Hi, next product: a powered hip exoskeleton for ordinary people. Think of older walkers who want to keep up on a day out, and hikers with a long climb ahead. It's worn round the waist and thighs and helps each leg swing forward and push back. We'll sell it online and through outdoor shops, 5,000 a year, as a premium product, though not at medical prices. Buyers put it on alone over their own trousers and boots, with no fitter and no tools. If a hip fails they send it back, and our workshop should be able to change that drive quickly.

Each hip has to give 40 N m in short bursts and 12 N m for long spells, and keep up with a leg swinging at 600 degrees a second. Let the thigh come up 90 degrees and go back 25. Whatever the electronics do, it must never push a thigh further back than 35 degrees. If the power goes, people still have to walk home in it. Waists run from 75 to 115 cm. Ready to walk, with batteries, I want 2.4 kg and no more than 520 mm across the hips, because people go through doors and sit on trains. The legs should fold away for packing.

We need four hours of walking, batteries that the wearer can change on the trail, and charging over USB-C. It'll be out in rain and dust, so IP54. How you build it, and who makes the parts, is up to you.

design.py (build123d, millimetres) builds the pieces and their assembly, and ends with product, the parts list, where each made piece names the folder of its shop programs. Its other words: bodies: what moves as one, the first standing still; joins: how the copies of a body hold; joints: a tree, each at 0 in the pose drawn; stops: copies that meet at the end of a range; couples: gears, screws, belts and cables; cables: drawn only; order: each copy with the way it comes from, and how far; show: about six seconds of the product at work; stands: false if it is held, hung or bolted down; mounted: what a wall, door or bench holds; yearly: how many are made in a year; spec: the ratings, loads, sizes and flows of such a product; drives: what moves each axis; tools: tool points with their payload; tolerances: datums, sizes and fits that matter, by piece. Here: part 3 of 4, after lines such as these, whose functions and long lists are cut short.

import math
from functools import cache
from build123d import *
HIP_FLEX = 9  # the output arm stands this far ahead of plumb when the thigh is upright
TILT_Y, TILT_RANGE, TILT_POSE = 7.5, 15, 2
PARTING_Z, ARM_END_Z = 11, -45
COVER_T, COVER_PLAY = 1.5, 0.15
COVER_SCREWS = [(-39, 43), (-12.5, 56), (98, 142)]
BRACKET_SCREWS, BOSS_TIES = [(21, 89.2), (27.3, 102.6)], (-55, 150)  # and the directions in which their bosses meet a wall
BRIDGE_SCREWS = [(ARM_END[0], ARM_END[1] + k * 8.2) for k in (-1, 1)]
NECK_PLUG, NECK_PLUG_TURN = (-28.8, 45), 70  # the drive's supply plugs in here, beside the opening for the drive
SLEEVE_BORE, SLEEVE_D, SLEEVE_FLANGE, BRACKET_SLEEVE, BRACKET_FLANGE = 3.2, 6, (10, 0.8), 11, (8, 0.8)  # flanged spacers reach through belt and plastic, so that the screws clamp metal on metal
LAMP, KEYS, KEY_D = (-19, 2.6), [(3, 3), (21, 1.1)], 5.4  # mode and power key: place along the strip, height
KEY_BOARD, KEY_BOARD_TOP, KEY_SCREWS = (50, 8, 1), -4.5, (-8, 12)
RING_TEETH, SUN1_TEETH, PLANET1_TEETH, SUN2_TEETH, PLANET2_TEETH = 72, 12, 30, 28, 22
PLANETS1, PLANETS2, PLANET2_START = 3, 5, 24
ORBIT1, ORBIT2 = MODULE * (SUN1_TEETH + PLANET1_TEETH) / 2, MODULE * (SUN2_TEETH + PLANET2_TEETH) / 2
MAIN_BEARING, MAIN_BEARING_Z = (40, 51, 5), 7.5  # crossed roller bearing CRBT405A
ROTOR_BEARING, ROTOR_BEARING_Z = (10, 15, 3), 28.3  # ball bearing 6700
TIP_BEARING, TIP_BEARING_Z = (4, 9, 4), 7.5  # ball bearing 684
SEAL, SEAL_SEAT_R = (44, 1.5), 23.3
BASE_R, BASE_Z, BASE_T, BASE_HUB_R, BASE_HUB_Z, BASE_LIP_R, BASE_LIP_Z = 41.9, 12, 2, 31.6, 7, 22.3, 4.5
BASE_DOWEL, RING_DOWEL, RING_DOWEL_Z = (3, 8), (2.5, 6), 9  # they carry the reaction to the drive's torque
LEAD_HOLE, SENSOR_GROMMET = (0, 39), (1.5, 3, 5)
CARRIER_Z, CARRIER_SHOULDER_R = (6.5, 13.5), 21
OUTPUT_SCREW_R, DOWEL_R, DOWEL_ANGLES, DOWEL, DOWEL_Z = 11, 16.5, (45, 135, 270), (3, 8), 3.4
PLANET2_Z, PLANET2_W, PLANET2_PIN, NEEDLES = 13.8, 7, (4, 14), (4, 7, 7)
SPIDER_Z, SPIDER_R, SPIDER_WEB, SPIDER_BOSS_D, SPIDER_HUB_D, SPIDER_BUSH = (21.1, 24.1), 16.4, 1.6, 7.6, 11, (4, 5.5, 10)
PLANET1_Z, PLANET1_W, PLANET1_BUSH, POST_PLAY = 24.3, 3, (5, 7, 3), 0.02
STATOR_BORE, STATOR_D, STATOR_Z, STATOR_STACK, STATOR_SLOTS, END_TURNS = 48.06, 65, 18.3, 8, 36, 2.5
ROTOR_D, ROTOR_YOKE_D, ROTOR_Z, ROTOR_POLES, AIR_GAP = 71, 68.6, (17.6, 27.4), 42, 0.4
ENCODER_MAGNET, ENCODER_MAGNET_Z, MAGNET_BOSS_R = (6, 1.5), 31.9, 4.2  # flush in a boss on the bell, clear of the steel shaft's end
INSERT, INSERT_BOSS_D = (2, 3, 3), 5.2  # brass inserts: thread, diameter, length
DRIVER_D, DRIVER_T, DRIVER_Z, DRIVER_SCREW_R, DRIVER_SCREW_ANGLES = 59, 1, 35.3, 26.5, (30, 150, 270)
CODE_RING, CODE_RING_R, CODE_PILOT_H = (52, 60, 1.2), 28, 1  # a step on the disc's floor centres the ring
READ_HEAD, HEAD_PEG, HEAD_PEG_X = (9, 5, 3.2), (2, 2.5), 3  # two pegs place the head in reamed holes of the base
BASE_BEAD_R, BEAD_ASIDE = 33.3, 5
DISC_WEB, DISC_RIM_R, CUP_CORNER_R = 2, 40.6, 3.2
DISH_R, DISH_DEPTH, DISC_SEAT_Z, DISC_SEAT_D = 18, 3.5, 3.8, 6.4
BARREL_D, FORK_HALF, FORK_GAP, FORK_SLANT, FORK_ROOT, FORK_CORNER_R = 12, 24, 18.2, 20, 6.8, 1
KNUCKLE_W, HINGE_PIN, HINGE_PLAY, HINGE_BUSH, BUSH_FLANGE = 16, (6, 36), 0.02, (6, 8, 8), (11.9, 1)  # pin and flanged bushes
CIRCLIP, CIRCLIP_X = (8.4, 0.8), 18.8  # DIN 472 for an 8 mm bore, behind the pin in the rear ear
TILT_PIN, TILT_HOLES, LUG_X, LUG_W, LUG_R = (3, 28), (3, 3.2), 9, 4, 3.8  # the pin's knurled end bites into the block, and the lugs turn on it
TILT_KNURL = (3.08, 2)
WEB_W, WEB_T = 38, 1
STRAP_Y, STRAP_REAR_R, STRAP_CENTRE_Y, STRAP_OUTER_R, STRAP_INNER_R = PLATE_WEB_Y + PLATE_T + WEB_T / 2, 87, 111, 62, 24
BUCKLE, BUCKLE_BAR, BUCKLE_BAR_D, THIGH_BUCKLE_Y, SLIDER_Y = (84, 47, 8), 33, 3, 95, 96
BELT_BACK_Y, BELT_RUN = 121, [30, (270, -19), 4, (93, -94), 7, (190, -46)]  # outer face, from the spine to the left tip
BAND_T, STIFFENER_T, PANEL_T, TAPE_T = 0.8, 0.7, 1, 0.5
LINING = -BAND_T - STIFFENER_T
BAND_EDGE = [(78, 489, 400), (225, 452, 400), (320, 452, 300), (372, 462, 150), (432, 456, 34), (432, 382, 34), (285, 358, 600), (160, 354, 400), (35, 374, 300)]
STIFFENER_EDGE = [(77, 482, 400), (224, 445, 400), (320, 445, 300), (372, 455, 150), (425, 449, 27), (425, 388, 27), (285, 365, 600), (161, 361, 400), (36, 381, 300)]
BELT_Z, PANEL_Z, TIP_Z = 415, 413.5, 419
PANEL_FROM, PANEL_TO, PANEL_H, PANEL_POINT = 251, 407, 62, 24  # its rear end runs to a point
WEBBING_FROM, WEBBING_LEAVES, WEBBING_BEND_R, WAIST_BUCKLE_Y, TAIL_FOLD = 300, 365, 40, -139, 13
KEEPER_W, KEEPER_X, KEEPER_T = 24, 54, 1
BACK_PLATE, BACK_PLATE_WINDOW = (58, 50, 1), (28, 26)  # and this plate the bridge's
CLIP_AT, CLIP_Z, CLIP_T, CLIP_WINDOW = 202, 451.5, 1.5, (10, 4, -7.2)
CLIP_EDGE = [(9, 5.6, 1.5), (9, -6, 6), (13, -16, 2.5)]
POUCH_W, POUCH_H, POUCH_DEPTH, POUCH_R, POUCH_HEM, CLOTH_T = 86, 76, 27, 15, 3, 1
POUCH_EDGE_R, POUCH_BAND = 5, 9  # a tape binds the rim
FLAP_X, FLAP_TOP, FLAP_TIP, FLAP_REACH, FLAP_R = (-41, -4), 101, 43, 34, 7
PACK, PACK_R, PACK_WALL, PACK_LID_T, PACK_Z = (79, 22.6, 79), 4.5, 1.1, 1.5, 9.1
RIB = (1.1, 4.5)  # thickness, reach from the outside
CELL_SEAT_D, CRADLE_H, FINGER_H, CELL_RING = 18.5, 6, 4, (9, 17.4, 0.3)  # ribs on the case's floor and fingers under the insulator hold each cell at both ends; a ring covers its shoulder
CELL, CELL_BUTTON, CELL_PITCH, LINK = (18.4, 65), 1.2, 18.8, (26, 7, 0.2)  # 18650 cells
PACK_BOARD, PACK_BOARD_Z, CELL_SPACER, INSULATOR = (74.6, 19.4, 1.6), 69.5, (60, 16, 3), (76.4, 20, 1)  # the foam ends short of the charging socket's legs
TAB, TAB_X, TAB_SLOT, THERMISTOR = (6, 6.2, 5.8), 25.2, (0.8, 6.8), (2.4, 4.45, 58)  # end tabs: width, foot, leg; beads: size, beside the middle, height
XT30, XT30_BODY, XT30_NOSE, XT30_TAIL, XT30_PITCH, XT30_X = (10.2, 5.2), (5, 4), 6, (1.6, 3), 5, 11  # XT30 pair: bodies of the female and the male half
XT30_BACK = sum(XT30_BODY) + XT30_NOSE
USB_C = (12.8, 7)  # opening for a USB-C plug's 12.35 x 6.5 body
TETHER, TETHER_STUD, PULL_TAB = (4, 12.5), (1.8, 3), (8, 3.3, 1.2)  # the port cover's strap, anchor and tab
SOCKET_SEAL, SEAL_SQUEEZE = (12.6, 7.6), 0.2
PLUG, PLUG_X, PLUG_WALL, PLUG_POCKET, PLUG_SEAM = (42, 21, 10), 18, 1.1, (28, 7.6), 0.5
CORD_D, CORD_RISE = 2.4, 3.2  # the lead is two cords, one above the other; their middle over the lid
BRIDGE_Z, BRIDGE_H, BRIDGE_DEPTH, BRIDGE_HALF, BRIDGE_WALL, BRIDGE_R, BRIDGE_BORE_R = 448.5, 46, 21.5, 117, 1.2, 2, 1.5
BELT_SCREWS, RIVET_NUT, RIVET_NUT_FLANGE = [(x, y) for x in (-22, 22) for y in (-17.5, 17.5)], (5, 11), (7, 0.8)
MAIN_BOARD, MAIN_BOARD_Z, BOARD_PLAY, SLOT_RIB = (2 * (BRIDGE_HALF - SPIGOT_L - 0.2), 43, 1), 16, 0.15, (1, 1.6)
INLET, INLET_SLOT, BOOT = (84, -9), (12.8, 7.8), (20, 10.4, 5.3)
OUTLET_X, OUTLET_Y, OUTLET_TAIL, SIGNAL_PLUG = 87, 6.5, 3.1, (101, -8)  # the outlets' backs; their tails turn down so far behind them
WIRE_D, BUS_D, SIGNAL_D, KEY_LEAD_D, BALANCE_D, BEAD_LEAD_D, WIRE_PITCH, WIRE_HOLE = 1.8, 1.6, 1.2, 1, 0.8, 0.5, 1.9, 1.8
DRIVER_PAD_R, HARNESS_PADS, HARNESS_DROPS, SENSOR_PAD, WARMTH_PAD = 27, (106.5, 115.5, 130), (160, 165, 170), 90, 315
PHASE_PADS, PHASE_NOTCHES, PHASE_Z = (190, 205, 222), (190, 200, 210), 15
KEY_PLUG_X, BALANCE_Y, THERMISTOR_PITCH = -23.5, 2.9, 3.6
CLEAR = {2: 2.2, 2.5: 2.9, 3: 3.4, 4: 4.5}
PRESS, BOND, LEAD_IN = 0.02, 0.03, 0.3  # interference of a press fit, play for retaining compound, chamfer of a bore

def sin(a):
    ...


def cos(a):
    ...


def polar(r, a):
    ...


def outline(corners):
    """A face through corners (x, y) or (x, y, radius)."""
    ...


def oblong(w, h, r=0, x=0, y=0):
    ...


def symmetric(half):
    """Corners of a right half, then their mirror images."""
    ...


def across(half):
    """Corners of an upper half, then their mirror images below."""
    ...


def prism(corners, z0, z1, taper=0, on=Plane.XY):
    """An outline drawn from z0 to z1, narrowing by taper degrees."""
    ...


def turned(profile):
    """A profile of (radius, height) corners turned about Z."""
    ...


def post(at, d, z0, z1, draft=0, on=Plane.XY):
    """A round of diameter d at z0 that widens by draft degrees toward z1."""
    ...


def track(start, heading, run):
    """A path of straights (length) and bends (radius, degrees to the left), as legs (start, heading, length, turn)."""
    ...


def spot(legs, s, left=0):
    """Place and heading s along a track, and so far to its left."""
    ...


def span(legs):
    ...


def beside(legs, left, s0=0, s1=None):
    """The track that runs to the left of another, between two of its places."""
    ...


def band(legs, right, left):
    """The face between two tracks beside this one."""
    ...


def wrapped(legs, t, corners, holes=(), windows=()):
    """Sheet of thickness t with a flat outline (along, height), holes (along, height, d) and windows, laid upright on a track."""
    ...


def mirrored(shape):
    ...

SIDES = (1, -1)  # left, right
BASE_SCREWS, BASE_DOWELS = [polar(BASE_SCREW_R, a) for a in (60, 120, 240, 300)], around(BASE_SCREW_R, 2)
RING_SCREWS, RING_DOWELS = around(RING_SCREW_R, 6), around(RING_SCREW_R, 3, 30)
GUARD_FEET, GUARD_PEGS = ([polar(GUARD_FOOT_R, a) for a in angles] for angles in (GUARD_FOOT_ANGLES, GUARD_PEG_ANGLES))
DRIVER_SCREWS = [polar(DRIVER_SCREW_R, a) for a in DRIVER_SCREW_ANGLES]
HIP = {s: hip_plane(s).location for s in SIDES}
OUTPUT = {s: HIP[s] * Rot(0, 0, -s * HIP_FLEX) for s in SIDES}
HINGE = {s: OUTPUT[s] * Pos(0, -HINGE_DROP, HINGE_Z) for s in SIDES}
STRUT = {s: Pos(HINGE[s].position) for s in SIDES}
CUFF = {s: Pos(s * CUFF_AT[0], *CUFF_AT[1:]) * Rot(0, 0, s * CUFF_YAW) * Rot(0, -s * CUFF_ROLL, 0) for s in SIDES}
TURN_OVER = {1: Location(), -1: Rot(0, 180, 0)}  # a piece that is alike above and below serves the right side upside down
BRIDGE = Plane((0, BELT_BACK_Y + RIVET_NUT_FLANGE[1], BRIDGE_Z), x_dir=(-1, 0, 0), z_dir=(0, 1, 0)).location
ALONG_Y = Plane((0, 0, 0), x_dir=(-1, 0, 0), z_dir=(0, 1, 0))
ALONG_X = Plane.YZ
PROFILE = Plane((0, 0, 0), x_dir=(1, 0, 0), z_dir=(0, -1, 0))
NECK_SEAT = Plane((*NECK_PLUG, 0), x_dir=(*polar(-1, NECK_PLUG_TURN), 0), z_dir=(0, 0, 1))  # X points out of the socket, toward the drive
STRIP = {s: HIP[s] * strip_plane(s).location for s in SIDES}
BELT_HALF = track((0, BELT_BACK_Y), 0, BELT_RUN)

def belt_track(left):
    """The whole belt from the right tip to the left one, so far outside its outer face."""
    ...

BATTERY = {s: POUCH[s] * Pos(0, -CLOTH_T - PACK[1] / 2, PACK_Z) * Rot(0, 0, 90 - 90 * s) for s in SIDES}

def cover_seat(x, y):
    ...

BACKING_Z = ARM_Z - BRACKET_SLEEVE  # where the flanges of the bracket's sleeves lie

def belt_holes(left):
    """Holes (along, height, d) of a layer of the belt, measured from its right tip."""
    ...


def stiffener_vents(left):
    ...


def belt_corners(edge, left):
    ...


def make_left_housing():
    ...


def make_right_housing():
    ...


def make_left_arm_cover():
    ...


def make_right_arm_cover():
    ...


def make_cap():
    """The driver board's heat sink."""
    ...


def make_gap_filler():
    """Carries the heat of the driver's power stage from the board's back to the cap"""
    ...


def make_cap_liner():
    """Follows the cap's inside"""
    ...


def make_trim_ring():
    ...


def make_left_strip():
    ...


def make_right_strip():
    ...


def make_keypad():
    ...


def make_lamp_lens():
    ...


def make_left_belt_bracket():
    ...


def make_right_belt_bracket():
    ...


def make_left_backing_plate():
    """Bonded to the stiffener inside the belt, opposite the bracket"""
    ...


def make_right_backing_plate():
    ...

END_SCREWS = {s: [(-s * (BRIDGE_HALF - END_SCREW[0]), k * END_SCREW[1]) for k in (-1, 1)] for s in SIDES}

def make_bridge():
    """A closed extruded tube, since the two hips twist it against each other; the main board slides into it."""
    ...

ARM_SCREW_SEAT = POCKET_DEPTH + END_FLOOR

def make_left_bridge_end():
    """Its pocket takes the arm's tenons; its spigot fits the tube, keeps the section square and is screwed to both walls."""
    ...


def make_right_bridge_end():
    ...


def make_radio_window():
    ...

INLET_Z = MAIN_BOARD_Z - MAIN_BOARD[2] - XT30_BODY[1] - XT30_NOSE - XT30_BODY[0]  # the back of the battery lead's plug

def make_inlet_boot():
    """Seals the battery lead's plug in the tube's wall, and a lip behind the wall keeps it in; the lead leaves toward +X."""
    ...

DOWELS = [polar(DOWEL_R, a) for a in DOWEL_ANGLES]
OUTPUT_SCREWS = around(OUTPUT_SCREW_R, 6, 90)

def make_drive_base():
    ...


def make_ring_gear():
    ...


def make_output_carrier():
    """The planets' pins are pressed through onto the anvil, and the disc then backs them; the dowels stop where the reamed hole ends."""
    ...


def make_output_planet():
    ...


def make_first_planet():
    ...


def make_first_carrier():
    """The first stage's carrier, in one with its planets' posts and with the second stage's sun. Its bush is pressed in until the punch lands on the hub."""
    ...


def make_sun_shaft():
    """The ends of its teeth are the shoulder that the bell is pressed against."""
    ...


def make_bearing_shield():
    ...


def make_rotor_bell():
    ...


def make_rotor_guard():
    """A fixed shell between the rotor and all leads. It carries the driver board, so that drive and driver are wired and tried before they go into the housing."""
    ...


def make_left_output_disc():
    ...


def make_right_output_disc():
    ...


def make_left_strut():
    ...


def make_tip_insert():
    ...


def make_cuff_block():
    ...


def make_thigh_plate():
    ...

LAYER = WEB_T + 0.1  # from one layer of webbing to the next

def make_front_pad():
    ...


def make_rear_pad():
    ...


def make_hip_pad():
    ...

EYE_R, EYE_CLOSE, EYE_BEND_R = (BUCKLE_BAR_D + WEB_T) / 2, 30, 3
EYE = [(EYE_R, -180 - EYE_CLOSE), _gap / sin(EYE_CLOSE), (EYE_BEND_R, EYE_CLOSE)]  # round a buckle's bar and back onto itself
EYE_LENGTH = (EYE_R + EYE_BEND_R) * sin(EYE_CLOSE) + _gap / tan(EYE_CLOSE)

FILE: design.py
def thigh_strap_track():
    """From the buckle's rear bar round the back and the outside of the thigh, through the plate's slots, to the buckle's front bar.
    The tail lies behind the rear pad, and lets the loop out from 53 to 75 cm"""
    lead, flat, seam_r = 30, 3, STRAP_INNER_R - LAYER
    inner = (STRAP_REAR_R - STRAP_INNER_R) * cos(lead) + STRAP_INNER_R + flat * sin(lead)
    rear = STRAP_CENTRE_Y + (STRAP_REAR_R - STRAP_INNER_R) * sin(lead) - THIGH_BUCKLE_Y - BUCKLE_BAR - flat * cos(lead)
    front = THIGH_BUCKLE_Y - BUCKLE_BAR - STRAP_Y - STRAP_INNER_R
    run = [rear, (STRAP_INNER_R, -lead), flat, (STRAP_REAR_R, lead - 180), STRAP_CENTRE_Y - STRAP_Y - STRAP_OUTER_R, (STRAP_OUTER_R, -90),
           STRAP_REAR_R + inner - STRAP_OUTER_R - STRAP_INNER_R, (STRAP_INNER_R, -90), front]
    tail = [*EYE, rear - EYE_LENGTH, (seam_r, lead), flat, (STRAP_REAR_R - LAYER, 180 - lead)]
    back = track((-inner, THIGH_BUCKLE_Y + BUCKLE_BAR), -90, [(r[0], -r[1]) if isinstance(r, tuple) else r for r in tail])
    start, heading = spot(back, span(back))
    return track(start, heading + 180, [*reversed(tail), *run, *EYE, front - EYE_LENGTH, (seam_r, 40)])


THIGH_STRAP = thigh_strap_track()
THIGH_BUCKLE_X = THIGH_STRAP[len(EYE) + 4][0].X + EYE_R


def waist_webbing_track():
    """The tail is folded double behind the webbing, and lets the belt out from 94 to 120 cm"""
    sewn = beside(BELT_HALF, PANEL_T + WEB_T / 2, WEBBING_FROM, WEBBING_LEAVES)
    p, heading = spot(sewn, span(sewn))
    turn = 180 + heading
    free = (p.Y - (WAIST_BUCKLE_Y - EYE_R) - WEBBING_BEND_R * (1 - cos(turn))) / sin(turn)
    last = p.X - free * cos(turn) - WEBBING_BEND_R * sin(turn) - BUCKLE_BAR
    fold = [(leg[0], -leg[1]) if isinstance(leg, tuple) else leg for leg in EYE]
    tail = [last - EYE_LENGTH, (WEBBING_BEND_R - LAYER, turn), TAIL_FOLD, *fold, TAIL_FOLD - EYE_LENGTH, (WEBBING_BEND_R - 2 * LAYER, -turn), last - EYE_LENGTH]
    return track(*sewn[0][:2], [(span(sewn) / abs(math.radians(sewn[0][3])), sewn[0][3]), free, (WEBBING_BEND_R, -turn), last, *EYE, *tail])


WAIST_WEBBING = waist_webbing_track()
KEEPER_R = 1.5 * LAYER + KEEPER_T / 2
KEEPER = track((0.05, -KEEPER_R), 0, [WEB_W / 2 - 0.05, (KEEPER_R, 180), WEB_W, (KEEPER_R, 180), WEB_W / 2 - 0.05])
PANEL = beside(BELT_HALF, PANEL_T / 2, PANEL_FROM, PANEL_TO + 1)
PANEL_CORNERS = [(0, 0, 12), *across([(PANEL_POINT, -PANEL_H / 2, 12), (span(PANEL) - 1, -PANEL_H / 2, 26)])]


def strap(legs, t, w):
    with BuildPart() as part:
        add(prism(band(legs, -t / 2, t / 2), -w / 2, w / 2))
    return part.part


def make_thigh_strap():
    return strap(THIGH_STRAP, WEB_T, WEB_W)


def make_waist_webbing():
    return strap(WAIST_WEBBING, WEB_T, WEB_W)


def make_keeper():
    return strap(KEEPER, KEEPER_T, KEEPER_W)


def make_waist_band():
    with BuildPart() as part:
        add(wrapped(belt_track(-BAND_T / 2), BAND_T, belt_corners(BAND_EDGE, -BAND_T / 2), belt_holes(-BAND_T / 2)))
    return part.part


def make_belt_stiffener():
    middle = -BAND_T - STIFFENER_T / 2
    with BuildPart() as part:
        add(wrapped(belt_track(middle), STIFFENER_T, belt_corners(STIFFENER_EDGE, middle), belt_holes(middle), stiffener_vents(middle)))
    return part.part


def binding_corners(upper):
    """The strip between the band's edge and the stiffener's, from tip to tip."""
    outer, inner = ((edge if upper else edge[::-1]) for edge in (BAND_EDGE, STIFFENER_EDGE))
    outer, inner = ([c for c in edge if (c[1] > TIP_Z) == upper] for edge in (outer, inner))
    return belt_corners([*outer, (outer[-1][0], TIP_Z, 0), (inner[-1][0], TIP_Z, 0), *reversed(inner)], TAPE_T / 2)


def binding(upper):
    with BuildPart() as part:
        add(wrapped(belt_track(TAPE_T / 2), TAPE_T, binding_corners(upper)))
    return part.part


def make_upper_binding():
    return binding(True)


def make_lower_binding():
    return binding(False)


CLIP_R = BELT_RUN[3][0] + LINING


def clip_layer(depth):
    """All from behind the lining to so deep inside it, and round the lead."""
    rise, half = CORD_D + depth - 0.1, CORD_D + depth
    section = [(20, -30), (-depth, -30), (-depth, -half - 0.6), (-rise, -half + 0.2, CORD_D / 2 + depth / 4), (-rise, half - 0.2, CORD_D / 2 + depth / 4), (0, half + 0.4), (20, half + 0.4)]
    return Pos(0, -CLIP_R) * Rot(0, 0, 60) * Solid.revolve(Plane.XZ * outline([(CLIP_R + y, z, *r) for y, z, *r in section]), 60, Axis.Z)


def make_lead_clip():
    """Sewn to the lining over the battery's lead: X along the belt, Y outward, Z up from the lead."""
    with BuildPart() as part:
        add(prism(symmetric(CLIP_EDGE), 0, -10, 2, on=ALONG_Y))
        add(clip_layer(CLIP_T), mode=Mode.INTERSECT)
        add([clip_layer(0), prism(oblong(*CLIP_WINDOW[:2], 1.5, 0, CLIP_WINDOW[2]), 1, -10, -2, on=ALONG_Y)], mode=Mode.SUBTRACT)
    return part.part


def make_side_panel():
    with BuildPart() as part:
        add(wrapped(PANEL, PANEL_T, PANEL_CORNERS))
    return part.part


# ================================================================ pouches and batteries
def pouch_outline(inset):
    """Open at the top: the outline runs on above the pouch's rim."""
    return oblong(POUCH_W - 2 * inset, 2 * POUCH_H - 2 * inset, POUCH_R - inset, 0, POUCH_HEM + POUCH_H)


def pouch_body(inset):
    with BuildPart() as part:
        add(prism(pouch_outline(inset), -CLOTH_T, -CLOTH_T - POUCH_DEPTH + inset + 1, on=ALONG_Y))
        fillet(part.faces().sort_by(Axis.Y)[0].edges(), POUCH_EDGE_R - inset)
    return part.part


def make_pouch():
    with BuildPart() as part:
        add(pouch_body(0))
        add(pouch_body(CLOTH_T), mode=Mode.SUBTRACT)
        split(bisect_by=Plane.XY.offset(POUCH_HEM + POUCH_H), keep=Keep.BOTTOM)
    return part.part


POUCH_SIDE, POUCH_BEND = POUCH_DEPTH - CLOTH_T - POUCH_EDGE_R, (POUCH_EDGE_R + TAPE_T / 2, -90)
POUCH_RIM = track((POUCH_W / 2 + TAPE_T / 2, -CLOTH_T), -90, [POUCH_SIDE, POUCH_BEND, POUCH_W - 2 * POUCH_EDGE_R, POUCH_BEND, POUCH_SIDE])


def make_pouch_binding():
    return strap(POUCH_RIM, TAPE_T, POUCH_BAND)


FLAP_BEND_Z = FLAP_TOP - FLAP_R - CLOTH_T / 2
FLAP_BENDS = track((-CLOTH_T / 2, FLAP_BEND_Z), 90, [(FLAP_R, 90), FLAP_REACH - CLOTH_T - 2 * FLAP_R, (FLAP_R, 90)])
POUCH_BACK = [(FLAP_X[0], FLAP_BEND_Z, 0), (FLAP_X[0], POUCH_HEM + POUCH_H + 1, 1), (-POUCH_W / 2 - POUCH_HEM, POUCH_HEM + POUCH_H + 1, 2), (-POUCH_W / 2 - POUCH_HEM, 0, POUCH_R + POUCH_HEM),
              (POUCH_W / 2 + POUCH_HEM, 0, POUCH_R + POUCH_HEM), (POUCH_W / 2 + POUCH_HEM, POUCH_HEM + POUCH_H + 1, 2), (FLAP_X[1], POUCH_HEM + POUCH_H + 1, 2), (FLAP_X[1], FLAP_BEND_Z, 0)]
FLAP_END = [(FLAP_X[1], FLAP_BEND_Z, 0), (FLAP_X[1], FLAP_TIP + 9, 8), (FLAP_X[0], FLAP_TIP - 3, 11), (FLAP_X[0], FLAP_BEND_Z, 0)]


def make_left_pouch_back():
    """The pouch's back panel, in one with the flap that keeps the battery in."""
    with BuildPart() as part:
        add(prism(POUCH_BACK, 0, CLOTH_T, on=PROFILE))
        add(prism(band(FLAP_BENDS, -CLOTH_T / 2, CLOTH_T / 2), *FLAP_X, on=ALONG_X))
        add(prism(FLAP_END, FLAP_REACH - CLOTH_T, FLAP_REACH, on=PROFILE))
    return part.part


def make_right_pouch_back():
    return mirrored(make_left_pouch_back())


CELLS_X = [(k - 1.5) * CELL_PITCH for k in range(4)]
CELL_Z = PACK_WALL + LINK[2]
XT30_Z = PACK_BOARD_Z + PACK_BOARD[2]
USB_Z, PLUG_Z = XT30_Z + 1.6, PACK[2] + PACK_LID_T
LEAD_Z, CUPS_Z = PLUG_Z + CORD_RISE, XT30_Z + XT30_BACK + XT30_TAIL[1] / 2


def pack_body(inset, z0, z1):
    return prism(oblong(PACK[0] - 2 * inset, PACK[1] - 2 * inset, PACK_R - inset), z0, z1, 0.5)


def usb_window():
    return prism(oblong(*USB_C, 1.6, 0, USB_Z), -PACK[0] / 2 + 2, -PACK[0] / 2 - 15, -1, on=ALONG_X)


def tether_hole():
    return post((0, USB_Z - TETHER[1]), TETHER_STUD[0], -PACK[0] / 2 + 1.6, -PACK[0] / 2 - 15, on=ALONG_X)


def cell_seats(z0, z1):
    """They widen from z0, and end in a lead-in."""
    way = math.copysign(1, z0 - z1)
    return [cut for x in CELLS_X for cut in (post((x, 0), CELL_SEAT_D, z0, z1, 0.5), post((x, 0), CELL_SEAT_D, z1 + way, z1, 15))]


def make_battery_case():
    within = pack_body(PACK_WALL / 2, PACK[2], 0.5)
    with BuildPart() as cradle:
        add([prism(oblong(PACK[0], RIB[0], 0, 0, k * (PACK[1] / 2 - RIB[1])), PACK_WALL + CRADLE_H, 0.5, -0.5) for k in (-1, 1)])
        add(cell_seats(PACK_WALL, PACK_WALL + CRADLE_H), mode=Mode.SUBTRACT)
        add(within, mode=Mode.INTERSECT)
    with BuildPart() as part:
        add(pack_body(0, PACK[2], 0))
        add(pack_body(PACK_WALL, PACK[2], PACK_WALL), mode=Mode.SUBTRACT)
        for x in (-CELL_PITCH, 0, CELL_PITCH):  # ribs between the cells carry the board
            for k in (-1, 1):
                add(prism(oblong(RIB[0], RIB[1] + 0.5, 0, x, k * (PACK[1] - RIB[1] + 0.5) / 2), PACK_BOARD_Z, 0.5, -0.5) & within)
        add(cradle.part)
        add([usb_window(), tether_hole()], mode=Mode.SUBTRACT)
    return part.part


def make_port_cover():
    """Shuts the charging port: its hollow plug is squeezed by a fifth of its wall, a tab stands off the case for a finger, and a strap with a stud keeps it on the case"""
    t, top, (stud, head), wall = 0.8, USB_C[1] / 2 + 1, TETHER_STUD, PACK_WALL + 0.2
    with BuildPart() as part:
        add([prism(oblong(USB_C[0] + 2, 2 * top, 2.6), -t, 0), prism(oblong(TETHER[0], TETHER[1] + 4, 1.9, 0, -TETHER[1] / 2), -t, 0)])
        add(prism(oblong(USB_C[0] + 0.4, USB_C[1] + 0.4, 1.8), 0, 1.3))
        add(prism(oblong(USB_C[0] - 1.6, USB_C[1] - 1.6, 0.8), 0, 1.3), mode=Mode.SUBTRACT)
        add(prism(oblong(PULL_TAB[0], 1.4, 0.5, 0, top - 0.7), -t, -PULL_TAB[2] - 1))
        add(prism(oblong(PULL_TAB[0], PULL_TAB[1] + 1.4, 0.5, 0, top + PULL_TAB[1] / 2 - 0.7), -PULL_TAB[2], -PULL_TAB[2] - 1))
        add(Pos(0, -TETHER[1]) * turned([(0, 0), (stud / 2 + 0.1, 0), (stud / 2 + 0.1, wall), (head / 2, wall), (head / 2 - 0.6, wall + 0.7), (0, wall + 0.7)]))
    return part.part


def seal_outline(grown=0.0):
    return oblong(SOCKET_SEAL[0] + 2 * grown, SOCKET_SEAL[1] + 2 * grown, 2.2 + grown, XT30_X)


def make_socket_seal():
    """Stands on the board and grips the socket, so that the lid's window opens into a closed well; the potted plug presses on its rim"""
    top = PLUG_Z + 0.4
    with BuildPart() as part:
        add(prism(seal_outline(), XT30_Z, top))
        chamfer(part.faces().sort_by(Axis.Z)[-1].edges(), LEAD_IN)
        add(prism(oblong(XT30[0] - 0.3, XT30[1] - 0.3, 0.85, XT30_X), XT30_Z, top), mode=Mode.SUBTRACT)
    return part.part


def lid_window():
    return prism(seal_outline(-SEAL_SQUEEZE), PLUG_Z, PACK[2], -3)


def make_battery_lid():
    top = PACK[2] + PACK_LID_T
    with BuildPart() as part:
        add(prism(oblong(*PACK[:2], PACK_R), PACK[2], top, 1))
        chamfer(part.faces().sort_by(Axis.Z)[-1].edges(), 0.5)
        lip = PACK_WALL + 0.1
        add(prism(oblong(PACK[0] - 2 * lip, PACK[1] - 2 * lip, PACK_R - lip), PACK[2], PACK[2] - 1.5, 2))
        add(prism(oblong(PACK[0] - 2 * lip - 2.2, PACK[1] - 2 * lip - 2.2, PACK_R - lip - 1.1), PACK[2] - 1.5, PACK[2], 2), mode=Mode.SUBTRACT)
        add([post((x, k * (PACK_BOARD[1] / 2 - 1.2)), 1.5, PACK_BOARD_Z + PACK_BOARD[2], PACK[2], 1) for x in (-CELL_PITCH, CELL_PITCH) for k in (-1, 1)])  # hold the board down
        add(lid_window(), mode=Mode.SUBTRACT)
    return part.part


def make_cell_link():
    with BuildPart() as part:
        add(prism(oblong(LINK[0], LINK[1], 1), 0, LINK[2]))
    return part.part


def make_cell_tab():
    """Welded on an end cell; its leg is soldered in a slot of the board. Nickel-plated like the links"""
    t = LINK[2]
    with BuildPart() as part:
        legs = track((TAB[1] / 2, t / 2), 180, [TAB[1] - 2 * t, (1.5 * t, -90), TAB[2] - 2 * t])
        add(prism(band(legs, -t / 2, t / 2), -TAB[0] / 2, TAB[0] / 2, on=PROFILE))
    return part.part


def top_outline(size, r=3):
    """Notched round the case's ribs; the middle notches also pass the thermistors' leads."""
    (w, h, _), rib = size, PACK[1] / 2 - RIB[1] - 0.6
    notch = lambda x, half, y: [(x + half, h / 2), (x + half, y, 0.6), (x - half, y, 0.6), (x - half, h / 2)]
    return across([(w / 2, h / 2, r), *notch(CELL_PITCH, 1, rib), *notch(0, 2.2, LINK[1] / 2 + 0.2), *notch(-CELL_PITCH, 1, rib), (-w / 2, h / 2, r)])


def top_openings():
    """Windows for the end tabs, and holes (x, y, d) for the balancing leads."""
    return [oblong(2.4, TAB[0] + 1, 0.5, k * TAB_X) for k in (-1, 1)], [(0, 0, 2), *((k * CELL_PITCH, BALANCE_Y, 2) for k in (-1, 1))]


def tails_window():
    return oblong(*XT30, 1, XT30_X)


def top_cuts(t, draft=0, *more):
    windows, holes = top_openings()
    return [*(prism(w, 0, t, -draft) for w in (*windows, *more)), *(post((x, y), d, 0, t, draft) for x, y, d in holes)]


def make_cell_insulator():
    """Lies between the cells' live tops and whatever stands out of the board; four fingers round each cell keep them apart and off the case"""
    face, t = top_outline(INSULATOR, PACK_R - PACK_WALL), INSULATOR[2]
    with BuildPart() as part:
        add([prism(face, 0, t, 1), prism(face, 0, -FINGER_H, 0.5)])
        add([*cell_seats(0, -FINGER_H), *top_cuts(t, 1)], mode=Mode.SUBTRACT)
        add([prism(lane, 0, -FINGER_H, -1) for lane in (oblong(PACK[0], LINK[1] + 3), *(oblong(CELL[0] / 2, PACK[1], 0, x) for x in CELLS_X))], mode=Mode.SUBTRACT)
    return part.part


def make_cell_spacer():
    """Foam between the insulator and the board"""
    with BuildPart() as part:
        add(prism(top_outline(CELL_SPACER), 0, CELL_SPACER[2]))
        add(top_cuts(CELL_SPACER[2], 0, tails_window()), mode=Mode.SUBTRACT)
    return part.part


def lead_notch(x0=PLUG_X + PLUG[0] / 2 - 3, x1=PLUG_X + PLUG[0] / 2 + 1):
    return prism(symmetric([(CORD_D / 2 + 0.3, PLUG_Z - 1), (CORD_D / 2 + 0.1, LEAD_Z + CORD_D + 0.1, CORD_D / 2)]), x0, x1, on=ALONG_X)


def plug_pocket(grown=0.0):
    return oblong(PLUG_POCKET[0] + 2 * grown, PLUG_POCKET[1] + 2 * grown, 1 + grown, XT30_X + (PLUG_POCKET[0] - XT30[0]) / 2 - 0.5)


def make_plug_shell():
    top = PLUG_Z + PLUG[2]
    with BuildPart() as part:
        add(prism(oblong(*PLUG[:2], PACK_R, PLUG_X), PLUG_Z, top, 1))
        fillet(part.faces().sort_by(Axis.Z)[-1].edges(), 1.5)
        chamfer(part.faces().sort_by(Axis.Z)[0].edges(), PLUG_SEAM)
        with BuildPart(mode=Mode.SUBTRACT):
            add(prism(oblong(PLUG[0] - 2 * PLUG_WALL - PLUG_SEAM, PLUG[1] - 2 * PLUG_WALL - PLUG_SEAM, PACK_R - PLUG_WALL, PLUG_X), PLUG_Z, top - PLUG_WALL, 1))
            add(prism(plug_pocket(1), PLUG_Z, top, -0.6), mode=Mode.SUBTRACT)
        add([prism(plug_pocket(), PLUG_Z, top - PLUG_WALL, 0.6), lead_notch(XT30_X + XT30[0] / 2)], mode=Mode.SUBTRACT)
    return part.part


def cord_in_plug(k):
    """The upper (1) or lower (-1) cord's way from its solder cup to the shell's notch: it lies beside the cups, then falls over the plug's back"""
    cup, aside, edge = XT30_X - k * XT30_PITCH / 2, k * (XT30_TAIL[0] + CORD_D) / 2, XT30_X + XT30[0] / 2
    return [(cup, aside * 0.9, CUPS_Z), (edge, aside, CUPS_Z), (edge + 7.5, aside * 0.7, (CUPS_Z + LEAD_Z + k * CORD_D / 2) / 2), (edge + 15, 0, LEAD_Z + k * CORD_D / 2)]


def make_plug_potting():
    """Resin round the plug's solder cups and the cords' ends"""
    ways = [Edge.make_spline([Vector(p) for p in (*cord_in_plug(k), (PLUG_X + PLUG[0] / 2, 0, cord_in_plug(k)[-1][2]))], tangents=[(1, 0, 0)] * 2) for k in (-1, 1)]
    with BuildPart() as part:
        add(prism(plug_pocket(), PLUG_Z, PLUG_Z + PLUG[2] - PLUG_WALL, 0.6))
        add(Pos(XT30_X, 0, XT30_Z) * xt30_envelope().fuse(*xt30_cups()), mode=Mode.SUBTRACT)
        for way in ways:
            add(Solid.sweep(Plane(way @ 0, z_dir=way % 0) * Face(Wire.make_circle(CORD_D / 2 + 0.1)), way), mode=Mode.SUBTRACT)
    return part.part


# ================================================================ circuit boards
def board(face, t, screws=(), wires=(), d=CLEAR[2]):
    with BuildPart() as part:
        add(prism(face, 0, t))
        add([*(post(p, d, 0, t) for p in screws), *(post(p, WIRE_HOLE, 0, t) for p in wires)], mode=Mode.SUBTRACT)
    return part.part


def make_driver_board():
    wires = [*HARNESS_PADS[:2], *(180 - a for a in HARNESS_PADS[:2] + PHASE_PADS)]
    return board(Face(Wire.make_circle(DRIVER_D / 2)), DRIVER_T, DRIVER_SCREWS, [polar(DRIVER_PAD_R, a) for a in wires])


def make_main_board():
    """The spigots of the bridge's ends stop it in its slots."""
    tails = [p for s in SIDES for k in (-XT30_PITCH / 2, XT30_PITCH / 2) for p in ((s * INLET[0] + k, INLET[1]), (s * (OUTLET_X - OUTLET_TAIL), OUTLET_Y + k))]
    return board(oblong(*MAIN_BOARD[:2], 1), MAIN_BOARD[2], wires=tails)


def make_key_board():
    return board(oblong(*KEY_BOARD[:2], 2), KEY_BOARD[2], [(x, 0) for x in KEY_SCREWS], d=2.4)


def make_pack_board():
    with BuildPart() as part:
        add(board(oblong(*PACK_BOARD[:2], 3), PACK_BOARD[2], wires=[(XT30_X + k * XT30_PITCH / 2, 0) for k in (-1, 1)]))
        add([prism(oblong(*TAB_SLOT, TAB_SLOT[0] / 2 - 0.01, k * TAB_X), 0, PACK_BOARD[2]) for k in (-1, 1)], mode=Mode.SUBTRACT)
    return part.part


# ================================================================ bought parts
def screw(d, length, head_d, head_h, socket=0.0, point=False):
    """A button or pan head on z = 0 and a shank toward -z, with a hexagon socket or a cross recess."""
    tip = [(0.2, -length), (d / 2, -length + 0.8 * d)] if point else [(0.38 * d, -length), (d / 2, -length + 0.12 * d)]
    land, crown = (0.15, 0.2) if socket else (0.45, 0.31)
    with BuildPart() as part:
        add(turned([(0, -length), *tip, (d / 2, 0), (head_d / 2, 0), (head_d / 2, land * head_h), (0.44 * head_d, (land + 0.27) * head_h), (crown * head_d + socket / 8, head_h), (0, head_h)]))
        with BuildSketch(Plane.XY.offset(head_h)):
            if socket:
                RegularPolygon(socket / 2, 6, major_radius=False)
            else:
                Rectangle(d, d / 4)
                Rectangle(d / 4, d)
        extrude(amount=-0.6 * head_h, mode=Mode.SUBTRACT)
    return part.part


def button_screw(d, length):
    """ISO 7380."""
    return screw(d, length, *{2.5: (4.7, 1.4, 1.5), 3: (5.7, 1.65, 2), 4: (7.6, 2.2, 2.5)}[d])


def wafer_screw(length):
    """M2 with a flat wafer head."""
    return screw(2, length, 4, 0.8)


def sleeve(bore, outside, length):
    with BuildPart() as part:
        add(turned([(bore / 2, 0), (outside / 2, 0), (outside / 2, length), (bore / 2, length)]))
    return part.part


def make_brass_insert():
    with BuildPart() as part:
        add(post((0, 0), INSERT[1], 0, -INSERT[2]) - post((0, 0), INSERT[0], 0, -INSERT[2]))
    return part.part


def dowel(d, length, lead=0.1):
    """A parallel pin with a lead-in at each end."""
    with BuildPart() as part:
        add(turned([(0, 0), (d / 2 - d * lead, 0), (d / 2, d * lead), (d / 2, length - d * lead), (d / 2 - d * lead, length), (0, length)]))
    return part.part


def make_tilt_pin():
    with BuildPart() as part:
        add(dowel(*TILT_PIN))
        add(post((0, 0), TILT_KNURL[0], TILT_PIN[1] - TILT_KNURL[1], TILT_PIN[1] - 0.3))
    return part.part


def flanged_sleeve(bore, outside, length, flange, t):
    """The flange lies below z = 0."""
    with BuildPart() as part:
        add(turned([(bore / 2, -t), (flange / 2, -t), (flange / 2, 0), (outside / 2, 0), (outside / 2, length), (bore / 2, length)]))
    return part.part


def wrapped_bush(size):
    """As sold it is this much larger than its seat, and leaves this play on an h6 shaft."""
    return sleeve(size[0] + 0.03, size[1] + PRESS, size[2])


def make_rivet_nut():
    """Closed at its end; the bulge behind the wall is left out"""
    r, length, (flange, t) = RIVET_NUT[0] / 2, RIVET_NUT[1], RIVET_NUT_FLANGE
    with BuildPart() as part:
        add(turned([(1.5, -t), (flange / 2, -t), (flange / 2, 0), (r, 0), (r, length), (0, length), (0, length - 1), (1.5, length - 1)]))
    return part.part


def make_circlip():
    with BuildPart() as part:
        add(post((0, 0), CIRCLIP[0], 0, CIRCLIP[1]))
        add([post((0.2, 0), 6.4, 0, CIRCLIP[1]), prism(oblong(3, 1.2, 0, 3.5), 0, CIRCLIP[1])], mode=Mode.SUBTRACT)
        for k in (-1, 1):
            add(post(polar(2.85, k * 38), 2.2, 0, CIRCLIP[1]))
            add(post(polar(2.85, k * 38), 1, 0, CIRCLIP[1]), mode=Mode.SUBTRACT)
    return part.part


def make_thermistor():
    with BuildPart() as part:
        add(turned([(0, -2), (THERMISTOR[0] / 2, -2, 1), (THERMISTOR[0] / 2, 2, 1), (0, 2)]))
    return part.part


def bearing_rings(size, inner, outer):
    return sleeve(size[0], inner, size[2]), sleeve(outer, size[1], size[2])


def make_seal():
    with BuildPart() as part:
        Torus((SEAL[0] + SEAL[1]) / 2, SEAL[1] / 2)
    return part.part


def make_stator():
    bore, r, pitch = STATOR_BORE / 2, STATOR_D / 2, 360 / STATOR_SLOTS
    with BuildPart() as part:
        add(turned([(bore, 0), (r, 0), (r, STATOR_STACK), (bore, STATOR_STACK)]))
        add([prism(oblong(2, 1.2, 0, r), 0, STATOR_STACK).rotate(Axis.Z, pitch * (k + 0.5)) for k in range(STATOR_SLOTS)], mode=Mode.SUBTRACT)
        add([prism(oblong(5.4, 4, 1, bore + 4.8), -END_TURNS, STATOR_STACK + END_TURNS).rotate(Axis.Z, pitch * k) for k in range(STATOR_SLOTS)])
    return part.part


def make_rotor():
    r = STATOR_D / 2 + AIR_GAP
    with BuildPart() as part:
        add(sleeve(ROTOR_YOKE_D, ROTOR_D, ROTOR_Z[1] - ROTOR_Z[0]))
        add([prism(oblong(1.6, 4.2, 0, r + 0.8), STATOR_Z - ROTOR_Z[0], STATOR_Z - ROTOR_Z[0] + STATOR_STACK).rotate(Axis.Z, 360 * k / ROTOR_POLES) for k in range(ROTOR_POLES)])
    return part.part


def make_read_head():
    with BuildPart() as part:
        add(prism(oblong(*READ_HEAD[:2], 0.5), 0, READ_HEAD[2]))
        add([Pos(k * HEAD_PEG_X, 0, READ_HEAD[2] - 1) * dowel(HEAD_PEG[0], HEAD_PEG[1] + 1) for k in (-1, 1)])
    return part.part


def make_cell():
    r, h = CELL[0] / 2, CELL[1]
    with BuildPart() as part:
        add(turned([(0, 0), (r - 0.4, 0), (r, 0.5), (r, h - CELL_BUTTON - 0.5), (r - 0.4, h - CELL_BUTTON), (3.3, h - CELL_BUTTON), (3.3, h), (0, h)]))
    return part.part


def xt30_nose(play=0.0):
    return prism(oblong(XT30[0] - 1.4 + play, XT30[1] - 1.4 + play, 0.8), XT30_BODY[0], XT30_BODY[0] + XT30_NOSE)


def xt30_envelope():
    """The male half of a mated pair whose female half stands on z = 0."""
    return prism(oblong(*XT30, 1), XT30_BODY[0], XT30_BACK)


def xt30_tails(z0, z1):
    return [post((k * XT30_PITCH / 2, 0), XT30_TAIL[0], z0, z1) for k in (-1, 1)]


def xt30_cups():
    return xt30_tails(XT30_BACK, XT30_BACK + XT30_TAIL[1])


def make_xt30_female(*tails):
    with BuildPart() as part:
        add([prism(oblong(*XT30, 1), 0, XT30_BODY[0]), xt30_nose(), *tails])
    return part.part


def make_xt30_male(*tails):
    with BuildPart() as part:
        add([xt30_envelope(), *tails])
        add(xt30_nose(-PRESS), mode=Mode.SUBTRACT)
    return part.part


def make_xt30_angled():
    """A female half that lies on its board, which is toward -Y."""
    d, reach = XT30_TAIL
    return make_xt30_female(*xt30_tails(0, -OUTLET_TAIL), *(post((k * XT30_PITCH / 2, -OUTLET_TAIL), d + 0.05, d, -XT30[1] / 2 - reach, on=ALONG_Y) for k in (-1, 1)))


def make_grommet(size, wall):
    bore, seat, lip, t = *(d / 2 for d in size), 0.12 * size[2]
    with BuildPart() as part:
        add(turned([(bore, t), (lip, t, t / 2), (lip, 0), (seat, 0), (seat, -wall), (lip, -wall), (lip, -wall - t, t / 2), (bore, -wall - t)]))
    return part.part


def buckle_half(corners, side):
    """Half of a side-release buckle for 38 mm webbing: X along the strap, Z across it, its face toward -Y."""
    t = BUCKLE[2] / 2
    with BuildPart() as part:
        add(prism(corners, -t, t, on=PROFILE))
        chamfer([e for f in part.faces().filter_by(Axis.Y) for e in f.edges()], 0.8)
        add(prism(oblong(20, WEB_W + 1.5, 0.5, side * (BUCKLE_BAR + 6)), -t, t, on=PROFILE), mode=Mode.SUBTRACT)
        add(post((side * BUCKLE_BAR, 0), BUCKLE_BAR_D, -BUCKLE[1] / 2 + 2, BUCKLE[1] / 2 - 2))
    return part.part


def make_buckle_socket():
    w, h, t = (v / 2 for v in BUCKLE)
    with BuildPart() as part:
        add(buckle_half(across([(-w, h, 2), (-14, h, 0), (-10, h - 4, 0), (8, h - 5, 0), (8, 11, 0), (2, 8, 0)]), -1))
        add(prism(across([(-15, 8), (0, 11), (9, 16)]), t - 0.5, t + 1, on=PROFILE), mode=Mode.SUBTRACT)
        add(prism(oblong(26, 30, 0, -3), -2, 2, on=PROFILE), mode=Mode.SUBTRACT)
    return part.part


def make_buckle_tongue():
    w, h, t = (v / 2 for v in BUCKLE)
    with BuildPart() as part:
        add(buckle_half(across([(8.1, h, 2), (w, h, 2)]), 1))
        add(prism(across([(16, 6), (BUCKLE_BAR - 7, 16)]), -t, t, on=PROFILE), mode=Mode.SUBTRACT)
        add(prism(oblong(24, 30, 1, -3), -2, 2, on=PROFILE))
    return part.part


def make_slider():
    """A three-bar slider for 38 mm webbing, which passes over its end bars and under the middle one."""
    with BuildPart() as part:
        add(prism(oblong(30, WEB_W + 11, 4), -3.2, 2.4, on=PROFILE))
        add(prism(oblong(22, WEB_W + 1.5, 1), -4, 4, on=PROFILE), mode=Mode.SUBTRACT)
        add(prism(oblong(32, WEB_W + 1.5), -WEB_T / 2, 4, on=PROFILE), mode=Mode.SUBTRACT)
        add(prism(oblong(4, WEB_W + 4), WEB_T / 2, 2.4, on=PROFILE))
    return part.part

# ================================================================ places
def meshed(angle, teeth):
    """How a planet at that angle is turned to fit the ring gear."""
    return angle - angle * RING_TEETH / teeth


def sun_angle(angle, sun, planet_teeth):
    """How a sun is turned to fit a planet at that angle."""
    return angle * (1 + RING_TEETH / sun) + (planet_teeth - 1) * 180 / sun


PLANET2_ANGLES = {s: [PLANET2_START - s * HIP_FLEX + 360 * k / PLANETS2 for k in range(PLANETS2)] for s in SIDES}
PLANET1_ANGLES = {s: [sun_angle(PLANET2_ANGLES[s][0], SUN2_TEETH, PLANET2_TEETH) + 360 * k / PLANETS1 for k in range(PLANETS1)] for s in SIDES}
PLANET2_AT = {s: [HIP[s] * Pos(*polar(ORBIT2, a)) * Rot(0, 0, meshed(a, PLANET2_TEETH)) for a in PLANET2_ANGLES[s]] for s in SIDES}
PLANET1_AT = {s: [HIP[s] * Pos(*polar(ORBIT1, a)) * Rot(0, 0, meshed(a, PLANET1_TEETH)) for a in PLANET1_ANGLES[s]] for s in SIDES}
SPIDER = {s: HIP[s] * Rot(0, 0, PLANET1_ANGLES[s][0]) for s in SIDES}
ROTOR = {s: HIP[s] * Rot(0, 0, sun_angle(PLANET1_ANGLES[s][0], SUN1_TEETH, PLANET1_TEETH)) for s in SIDES}
DRIVER = {s: HIP[s] * Pos(0, 0, DRIVER_Z + DRIVER_T) * Rot(0, 180, 0) for s in SIDES}
MAIN = BRIDGE * Pos(0, 0, MAIN_BOARD_Z) * Rot(0, 180, 0)
INLET_AT = {s: BRIDGE * Pos(-s * INLET[0], INLET[1]) * Rot(0, 0, 90 + 90 * s) for s in SIDES}
OUTLET_AT = {s: MAIN * Plane((s * OUTLET_X, OUTLET_Y, MAIN_BOARD[2] + XT30[1] / 2), x_dir=(0, s, 0), z_dir=(s, 0, 0)).location for s in SIDES}
NECK_AT = {s: HIP[s] * Plane((s * NECK_PLUG[0], NECK_PLUG[1], PARTING_Z + COVER_T + XT30[0] / 2), x_dir=(0, 0, 1), z_dir=(s * NECK_SEAT.x_dir.X, NECK_SEAT.x_dir.Y, 0)).location
           * Pos(0, 0, -XT30_BODY[0]) for s in SIDES}
PACK_PLUG = {s: BATTERY[s] * Pos(XT30_X, 0, XT30_Z) for s in SIDES}
CELL_TOP = CELL_Z + CELL[1]
CELL_AT = {s: [BATTERY[s] * Pos(CELLS_X[place], 0, CELL_Z if k % 2 else CELL_TOP) * Rot(0 if k % 2 else 180, 0, 0) for k, place in enumerate((1, 0, 3, 2))] for s in SIDES}
BACK_PLATE_Y = BELT_BACK_Y + LINING - BACK_PLATE[2]
PLATE = {s: CUFF[s] * Pos(0, TILT_Y) * Rot(TILT_POSE, 0, 0) * Pos(0, -TILT_Y) for s in SIDES}
STRAP = {s: PLATE[s] * TURN_OVER[s] for s in SIDES}
BUCKLES = [*(STRAP[s] * Pos(THIGH_BUCKLE_X, THIGH_BUCKLE_Y) * Rot(0, 0, -90) * Rot(0, 180, 0) for s in SIDES), Pos(0, WAIST_BUCKLE_Y, BELT_Z)]
BELT = {s: Pos(0, 0, BELT_Z) * TURN_OVER[s] for s in SIDES}
FLIP = Rot(180, 0, 0)  # a screw driven toward +Z


def copy_of(name, side, k=0, each=1):
    return f"{name}-{SIDES.index(side) * each + k + 1}"


def copies(name, side, each):
    return [copy_of(name, side, k, each) for k in range(each)]


HAND = {1: "Left", -1: "Right"}

if __name__ == "__main__":
    main_inner, main_outer = bearing_rings(MAIN_BEARING, 45, 45.06)
    rotor_inner, rotor_outer = bearing_rings(ROTOR_BEARING, 12, 12.06)
    tip_inner, tip_outer = bearing_rings(TIP_BEARING, 5.6, 5.66)
    base, ring, carrier, spider, shaft, shield, bell = make_drive_base(), make_ring_gear(), make_output_carrier(), make_first_carrier(), make_sun_shaft(), make_bearing_shield(), make_rotor_bell()
    planet2, planet1, stator, rotor, seal = make_output_planet(), make_first_planet(), make_stator(), make_rotor(), make_seal()
    cap, filler, trim, keypad, key_board, driver = make_cap(), make_gap_filler(), make_trim_ring(), make_keypad(), make_key_board(), make_driver_board()
    insert, block, plate, front_pad, rear_pad, thigh_strap = make_tip_insert(), make_cuff_block(), make_thigh_plate(), make_front_pad(), make_rear_pad(), make_thigh_strap()
    hip_pad, panel, webbing, pouch, pouch_binding = make_hip_pad(), make_side_panel(), make_waist_webbing(), make_pouch(), make_pouch_binding()
    clip, guard, liner = make_lead_clip(), make_rotor_guard(), make_cap_liner()
    case, lid, link, cell, spacer, pack_board, shell = make_battery_case(), make_battery_lid(), make_cell_link(), make_cell(), make_cell_spacer(), make_pack_board(), make_plug_shell()
    tab, insulator, thermistor, socket_seal, potting, boot = make_cell_tab(), make_cell_insulator(), make_thermistor(), make_socket_seal(), make_plug_potting(), make_inlet_boot()
    socket, tongue, slider, read_head, rivet_nut, circlip = make_buckle_socket(), make_buckle_tongue(), make_slider(), make_read_head(), make_rivet_nut(), make_circlip()
    female, male, outlet, cell_ring = make_xt30_female(*xt30_tails(0, -XT30_TAIL[1])), make_xt30_male(*xt30_cups()), make_xt30_angled(), sleeve(*CELL_RING)
    m2x4, m2x5, m25x6, m25x8, m3x8, m3x12, m3x25, m4x12 = wafer_screw(4), wafer_screw(5), *(button_screw(*size) for size in ((2.5, 6), (2.5, 8), (3, 8), (3, 12), (3, 25), (4, 12)))
    st22, st29, brass_insert = screw(2.2, 4.5, 4.2, 1.8, point=True), screw(2.9, 9.5, 5.5, 2.4, point=True), make_brass_insert()
    pin2, disc_dowel, base_dowel, ring_dowel = (dowel(*size) for size in (PLANET2_PIN, DOWEL, BASE_DOWEL, RING_DOWEL))
    hinge_pin, tilt_pin, port_cover = dowel(HINGE_PIN[0] - HINGE_PLAY, HINGE_PIN[1]), make_tilt_pin(), make_port_cover()
    belt_sleeve, bracket_sleeve = (flanged_sleeve(SLEEVE_BORE, SLEEVE_D, length, *flange) for length, flange in ((BELT_BACK_Y - BACK_PLATE_Y, SLEEVE_FLANGE), (BRACKET_SLEEVE, BRACKET_FLANGE)))
    needles, spider_bush, planet_bush = sleeve(NEEDLES[0] + 0.04, *NEEDLES[1:]), wrapped_bush(SPIDER_BUSH), wrapped_bush(PLANET1_BUSH)
    hinge_bush = flanged_sleeve(HINGE_BUSH[0] + 0.02, HINGE_BUSH[1] + PRESS, HINGE_BUSH[2] - BUSH_FLANGE[1], *BUSH_FLANGE)
    lens, sensor_grommet, magnet, code_ring = make_lamp_lens(), make_grommet(SENSOR_GROMMET, BASE_T), dowel(*ENCODER_MAGNET, lead=0.025), sleeve(*CODE_RING)
    assembly = Compound(children=[
        BRIDGE * make_bridge(),  # Bridge-1
        BRIDGE * make_left_bridge_end(),  # Left bridge end-1
        BRIDGE * make_right_bridge_end(),  # Right bridge end-1
        *[BRIDGE * Pos(*p) * face * m3x8 for s in SIDES for face in (FLIP, Pos(0, 0, BRIDGE_DEPTH)) for p in END_SCREWS[s]],  # End screw
        *[BRIDGE * Pos(*p) * rivet_nut for p in BELT_SCREWS],  # Rivet nut
        BRIDGE * make_radio_window(),  # Radio window-1
        MAIN * make_main_board(),  # Main board-1
        *[INLET_AT[s] * Pos(0, 0, INLET_Z) * male for s in SIDES],  # Inlet socket
        *[INLET_AT[s] * Pos(0, 0, INLET_Z) * female for s in SIDES],  # Inlet plug
        *[INLET_AT[s] * boot for s in SIDES],  # Inlet boot
        *[OUTLET_AT[s] * outlet for s in SIDES],  # Outlet socket
        *[OUTLET_AT[s] * male for s in SIDES],  # Arm plug
        *[NECK_AT[s] * female for s in SIDES],  # Neck socket
        *[NECK_AT[s] * male for s in SIDES],  # Drive plug
        HIP[1] * make_left_housing(),  # Left housing-1
        HIP[-1] * make_right_housing(),  # Right housing-1
        *[HIP[s] * Pos(s * x, y, ARM_END_Z - ARM_SCREW_SEAT) * FLIP * m4x12 for s in SIDES for x, y in BRIDGE_SCREWS],  # Arm screw
        HIP[1] * make_left_arm_cover(),  # Left arm cover-1
        HIP[-1] * make_right_arm_cover(),  # Right arm cover-1
        *[HIP[s] * Pos(s * x, y, cover_seat(x, y)) * FLIP * m25x6 for s in SIDES for x, y in COVER_SCREWS],  # Cover screw
        *[HIP[s] * cap for s in SIDES],  # Cap
        *[HIP[s] * filler for s in SIDES],  # Gap filler
        *[HIP[s] * liner for s in SIDES],  # Cap liner
        *[HIP[s] * trim for s in SIDES],  # Trim ring
        STRIP[1] * make_left_strip(),  # Left control strip-1
        STRIP[-1] * make_right_strip(),  # Right control strip-1
        *[STRIP[s] * keypad for s in SIDES],  # Keypad
        *[STRIP[s] * Pos(LAMP[0], 0) * lens for s in SIDES],  # Lamp lens
        *[STRIP[s] * Pos(0, 0, KEY_BOARD_TOP - KEY_BOARD[2]) * key_board for s in SIDES],  # Key board
        *[STRIP[s] * Pos(x, 0, KEY_BOARD_TOP - KEY_BOARD[2]) * FLIP * st22 for s in SIDES for x in KEY_SCREWS],  # Key board screw
        HIP[1] * make_left_belt_bracket(),  # Left belt bracket-1
        HIP[-1] * make_right_belt_bracket(),  # Right belt bracket-1
        HIP[1] * make_left_backing_plate(),  # Left backing plate-1
        HIP[-1] * make_right_backing_plate(),  # Right backing plate-1
        *[HIP[s] * Pos(s * x, y, BACKING_Z) * bracket_sleeve for s in SIDES for x, y in BRACKET_SCREWS],  # Bracket sleeve
        *[HIP[s] * Pos(s * x, y, BACKING_Z - BRACKET_FLANGE[1]) * FLIP * m3x25 for s in SIDES for x, y in BRACKET_SCREWS],  # Bracket screw
        *[HIP[s] * base for s in SIDES],  # Drive base
        *[HIP[s] * Pos(*p, BASE_Z) * FLIP * m25x8 for s in SIDES for p in BASE_SCREWS],  # Base screw
        *[HIP[s] * Pos(*p, BASE_Z) * base_dowel for s in SIDES for p in BASE_DOWELS],  # Base dowel
        *[HIP[s] * Pos(*p, RING_DOWEL_Z) * ring_dowel for s in SIDES for p in RING_DOWELS],  # Ring dowel
        *[HIP[s] * Pos(0, 0, MAIN_BEARING_Z - 0.1 - SEAL[1] / 2) * seal for s in SIDES],  # Output seal
        *[HIP[s] * Pos(0, CODE_RING_R, BASE_HUB_Z - READ_HEAD[2]) * read_head for s in SIDES],  # Output sensor
        *[HIP[s] * Pos(*LEAD_HOLE, BASE_Z + BASE_T) * sensor_grommet for s in SIDES],  # Sensor grommet
        *[HIP[s] * Rot(0, 0, WARMTH_PAD) * Pos(BASE_BEAD_R, -BEAD_ASIDE, BASE_Z + BASE_T + THERMISTOR[0] / 2) * Rot(-90, 0, 0) * thermistor for s in SIDES],  # Base thermistor
        *[HIP[s] * Pos(0, 0, MAIN_BEARING_Z) * main_outer for s in SIDES],  # Main bearing outer
        *[HIP[s] * Pos(0, 0, MAIN_BEARING_Z) * main_inner for s in SIDES],  # Main bearing inner
        *[HIP[s] * ring for s in SIDES],  # Ring gear
        *[HIP[s] * Pos(*p, BASE_HUB_Z) * FLIP * m25x8 for s in SIDES for p in RING_SCREWS],  # Ring screw
        *[OUTPUT[s] * carrier for s in SIDES],  # Output carrier
        *[OUTPUT[s] * Pos(*p, DOWEL_Z) * disc_dowel for s in SIDES for p in DOWELS],  # Dowel
        *[p * Pos(0, 0, CARRIER_Z[0]) * pin2 for s in SIDES for p in PLANET2_AT[s]],  # Output planet pin
        *[p * Pos(0, 0, PLANET2_Z) * needles for s in SIDES for p in PLANET2_AT[s]],  # Needle cage
        *[p * Pos(0, 0, PLANET2_Z) * planet2 for s in SIDES for p in PLANET2_AT[s]],  # Output planet
        *[HIP[s] * Pos(0, 0, TIP_BEARING_Z) * tip_outer for s in SIDES],  # Tip bearing outer
        *[HIP[s] * Pos(0, 0, TIP_BEARING_Z) * tip_inner for s in SIDES],  # Tip bearing inner
        *[SPIDER[s] * spider for s in SIDES],  # First carrier
        *[HIP[s] * Pos(0, 0, SPIDER_Z[1] - SPIDER_BUSH[2]) * spider_bush for s in SIDES],  # Carrier bush
        *[p * Pos(0, 0, PLANET1_Z) * planet_bush for s in SIDES for p in PLANET1_AT[s]],  # Planet bush
        *[p * Pos(0, 0, PLANET1_Z) * planet1 for s in SIDES for p in PLANET1_AT[s]],  # First planet
        *[ROTOR[s] * shaft for s in SIDES],  # Sun shaft
        *[HIP[s] * shield for s in SIDES],  # Bearing shield
        *[HIP[s] * Pos(0, 0, ROTOR_BEARING_Z) * rotor_outer for s in SIDES],  # Rotor bearing outer
        *[HIP[s] * Pos(0, 0, ROTOR_BEARING_Z) * rotor_inner for s in SIDES],  # Rotor bearing inner
        *[HIP[s] * Pos(0, 0, STATOR_Z) * stator for s in SIDES],  # Stator
        *[HIP[s] * Pos(0, 0, ROTOR_Z[0]) * rotor for s in SIDES],  # Rotor
        *[HIP[s] * bell for s in SIDES],  # Rotor bell
        *[HIP[s] * Pos(0, 0, ENCODER_MAGNET_Z) * magnet for s in SIDES],  # Encoder magnet
        *[HIP[s] * guard for s in SIDES],  # Rotor guard
        *[HIP[s] * Pos(*p, BASE_Z + BASE_T) * FLIP * brass_insert for s in SIDES for p in GUARD_FEET],  # Foot insert
        *[HIP[s] * Pos(*p, DRIVER_Z) * brass_insert for s in SIDES for p in DRIVER_SCREWS],  # Board insert
        *[HIP[s] * Pos(*p, BASE_Z) * FLIP * m2x5 for s in SIDES for p in GUARD_FEET],  # Guard screw
        *[DRIVER[s] * driver for s in SIDES],  # Driver board
        *[HIP[s] * Pos(*p, DRIVER_Z + DRIVER_T) * m2x4 for s in SIDES for p in DRIVER_SCREWS],  # Driver board screw
        OUTPUT[1] * make_left_output_disc(),  # Left output disc-1
        OUTPUT[-1] * make_right_output_disc(),  # Right output disc-1
        *[OUTPUT[s] * Pos(0, 0, DISC_WEB) * code_ring for s in SIDES],  # Code ring
        *[OUTPUT[s] * Pos(*p, DISC_SEAT_Z) * FLIP * m3x8 for s in SIDES for p in OUTPUT_SCREWS],  # Disc screw
        *[HINGE[s] * Rot(0, s * 90, 0) * Pos(0, 0, CIRCLIP_X - 0.3 - HINGE_PIN[1]) * hinge_pin for s in SIDES],  # Hinge pin
        *[HINGE[s] * Pos(s * k * FORK_GAP / 2, 0) * Rot(0, s * k * 90, 0) * hinge_bush for s in SIDES for k in (-1, 1)],  # Hinge bush
        *[HINGE[s] * Rot(0, s * 90, 0) * Pos(0, 0, CIRCLIP_X + 0.05) * circlip for s in SIDES],  # Circlip
        STRUT[1] * make_left_strut(),  # Left strut-1
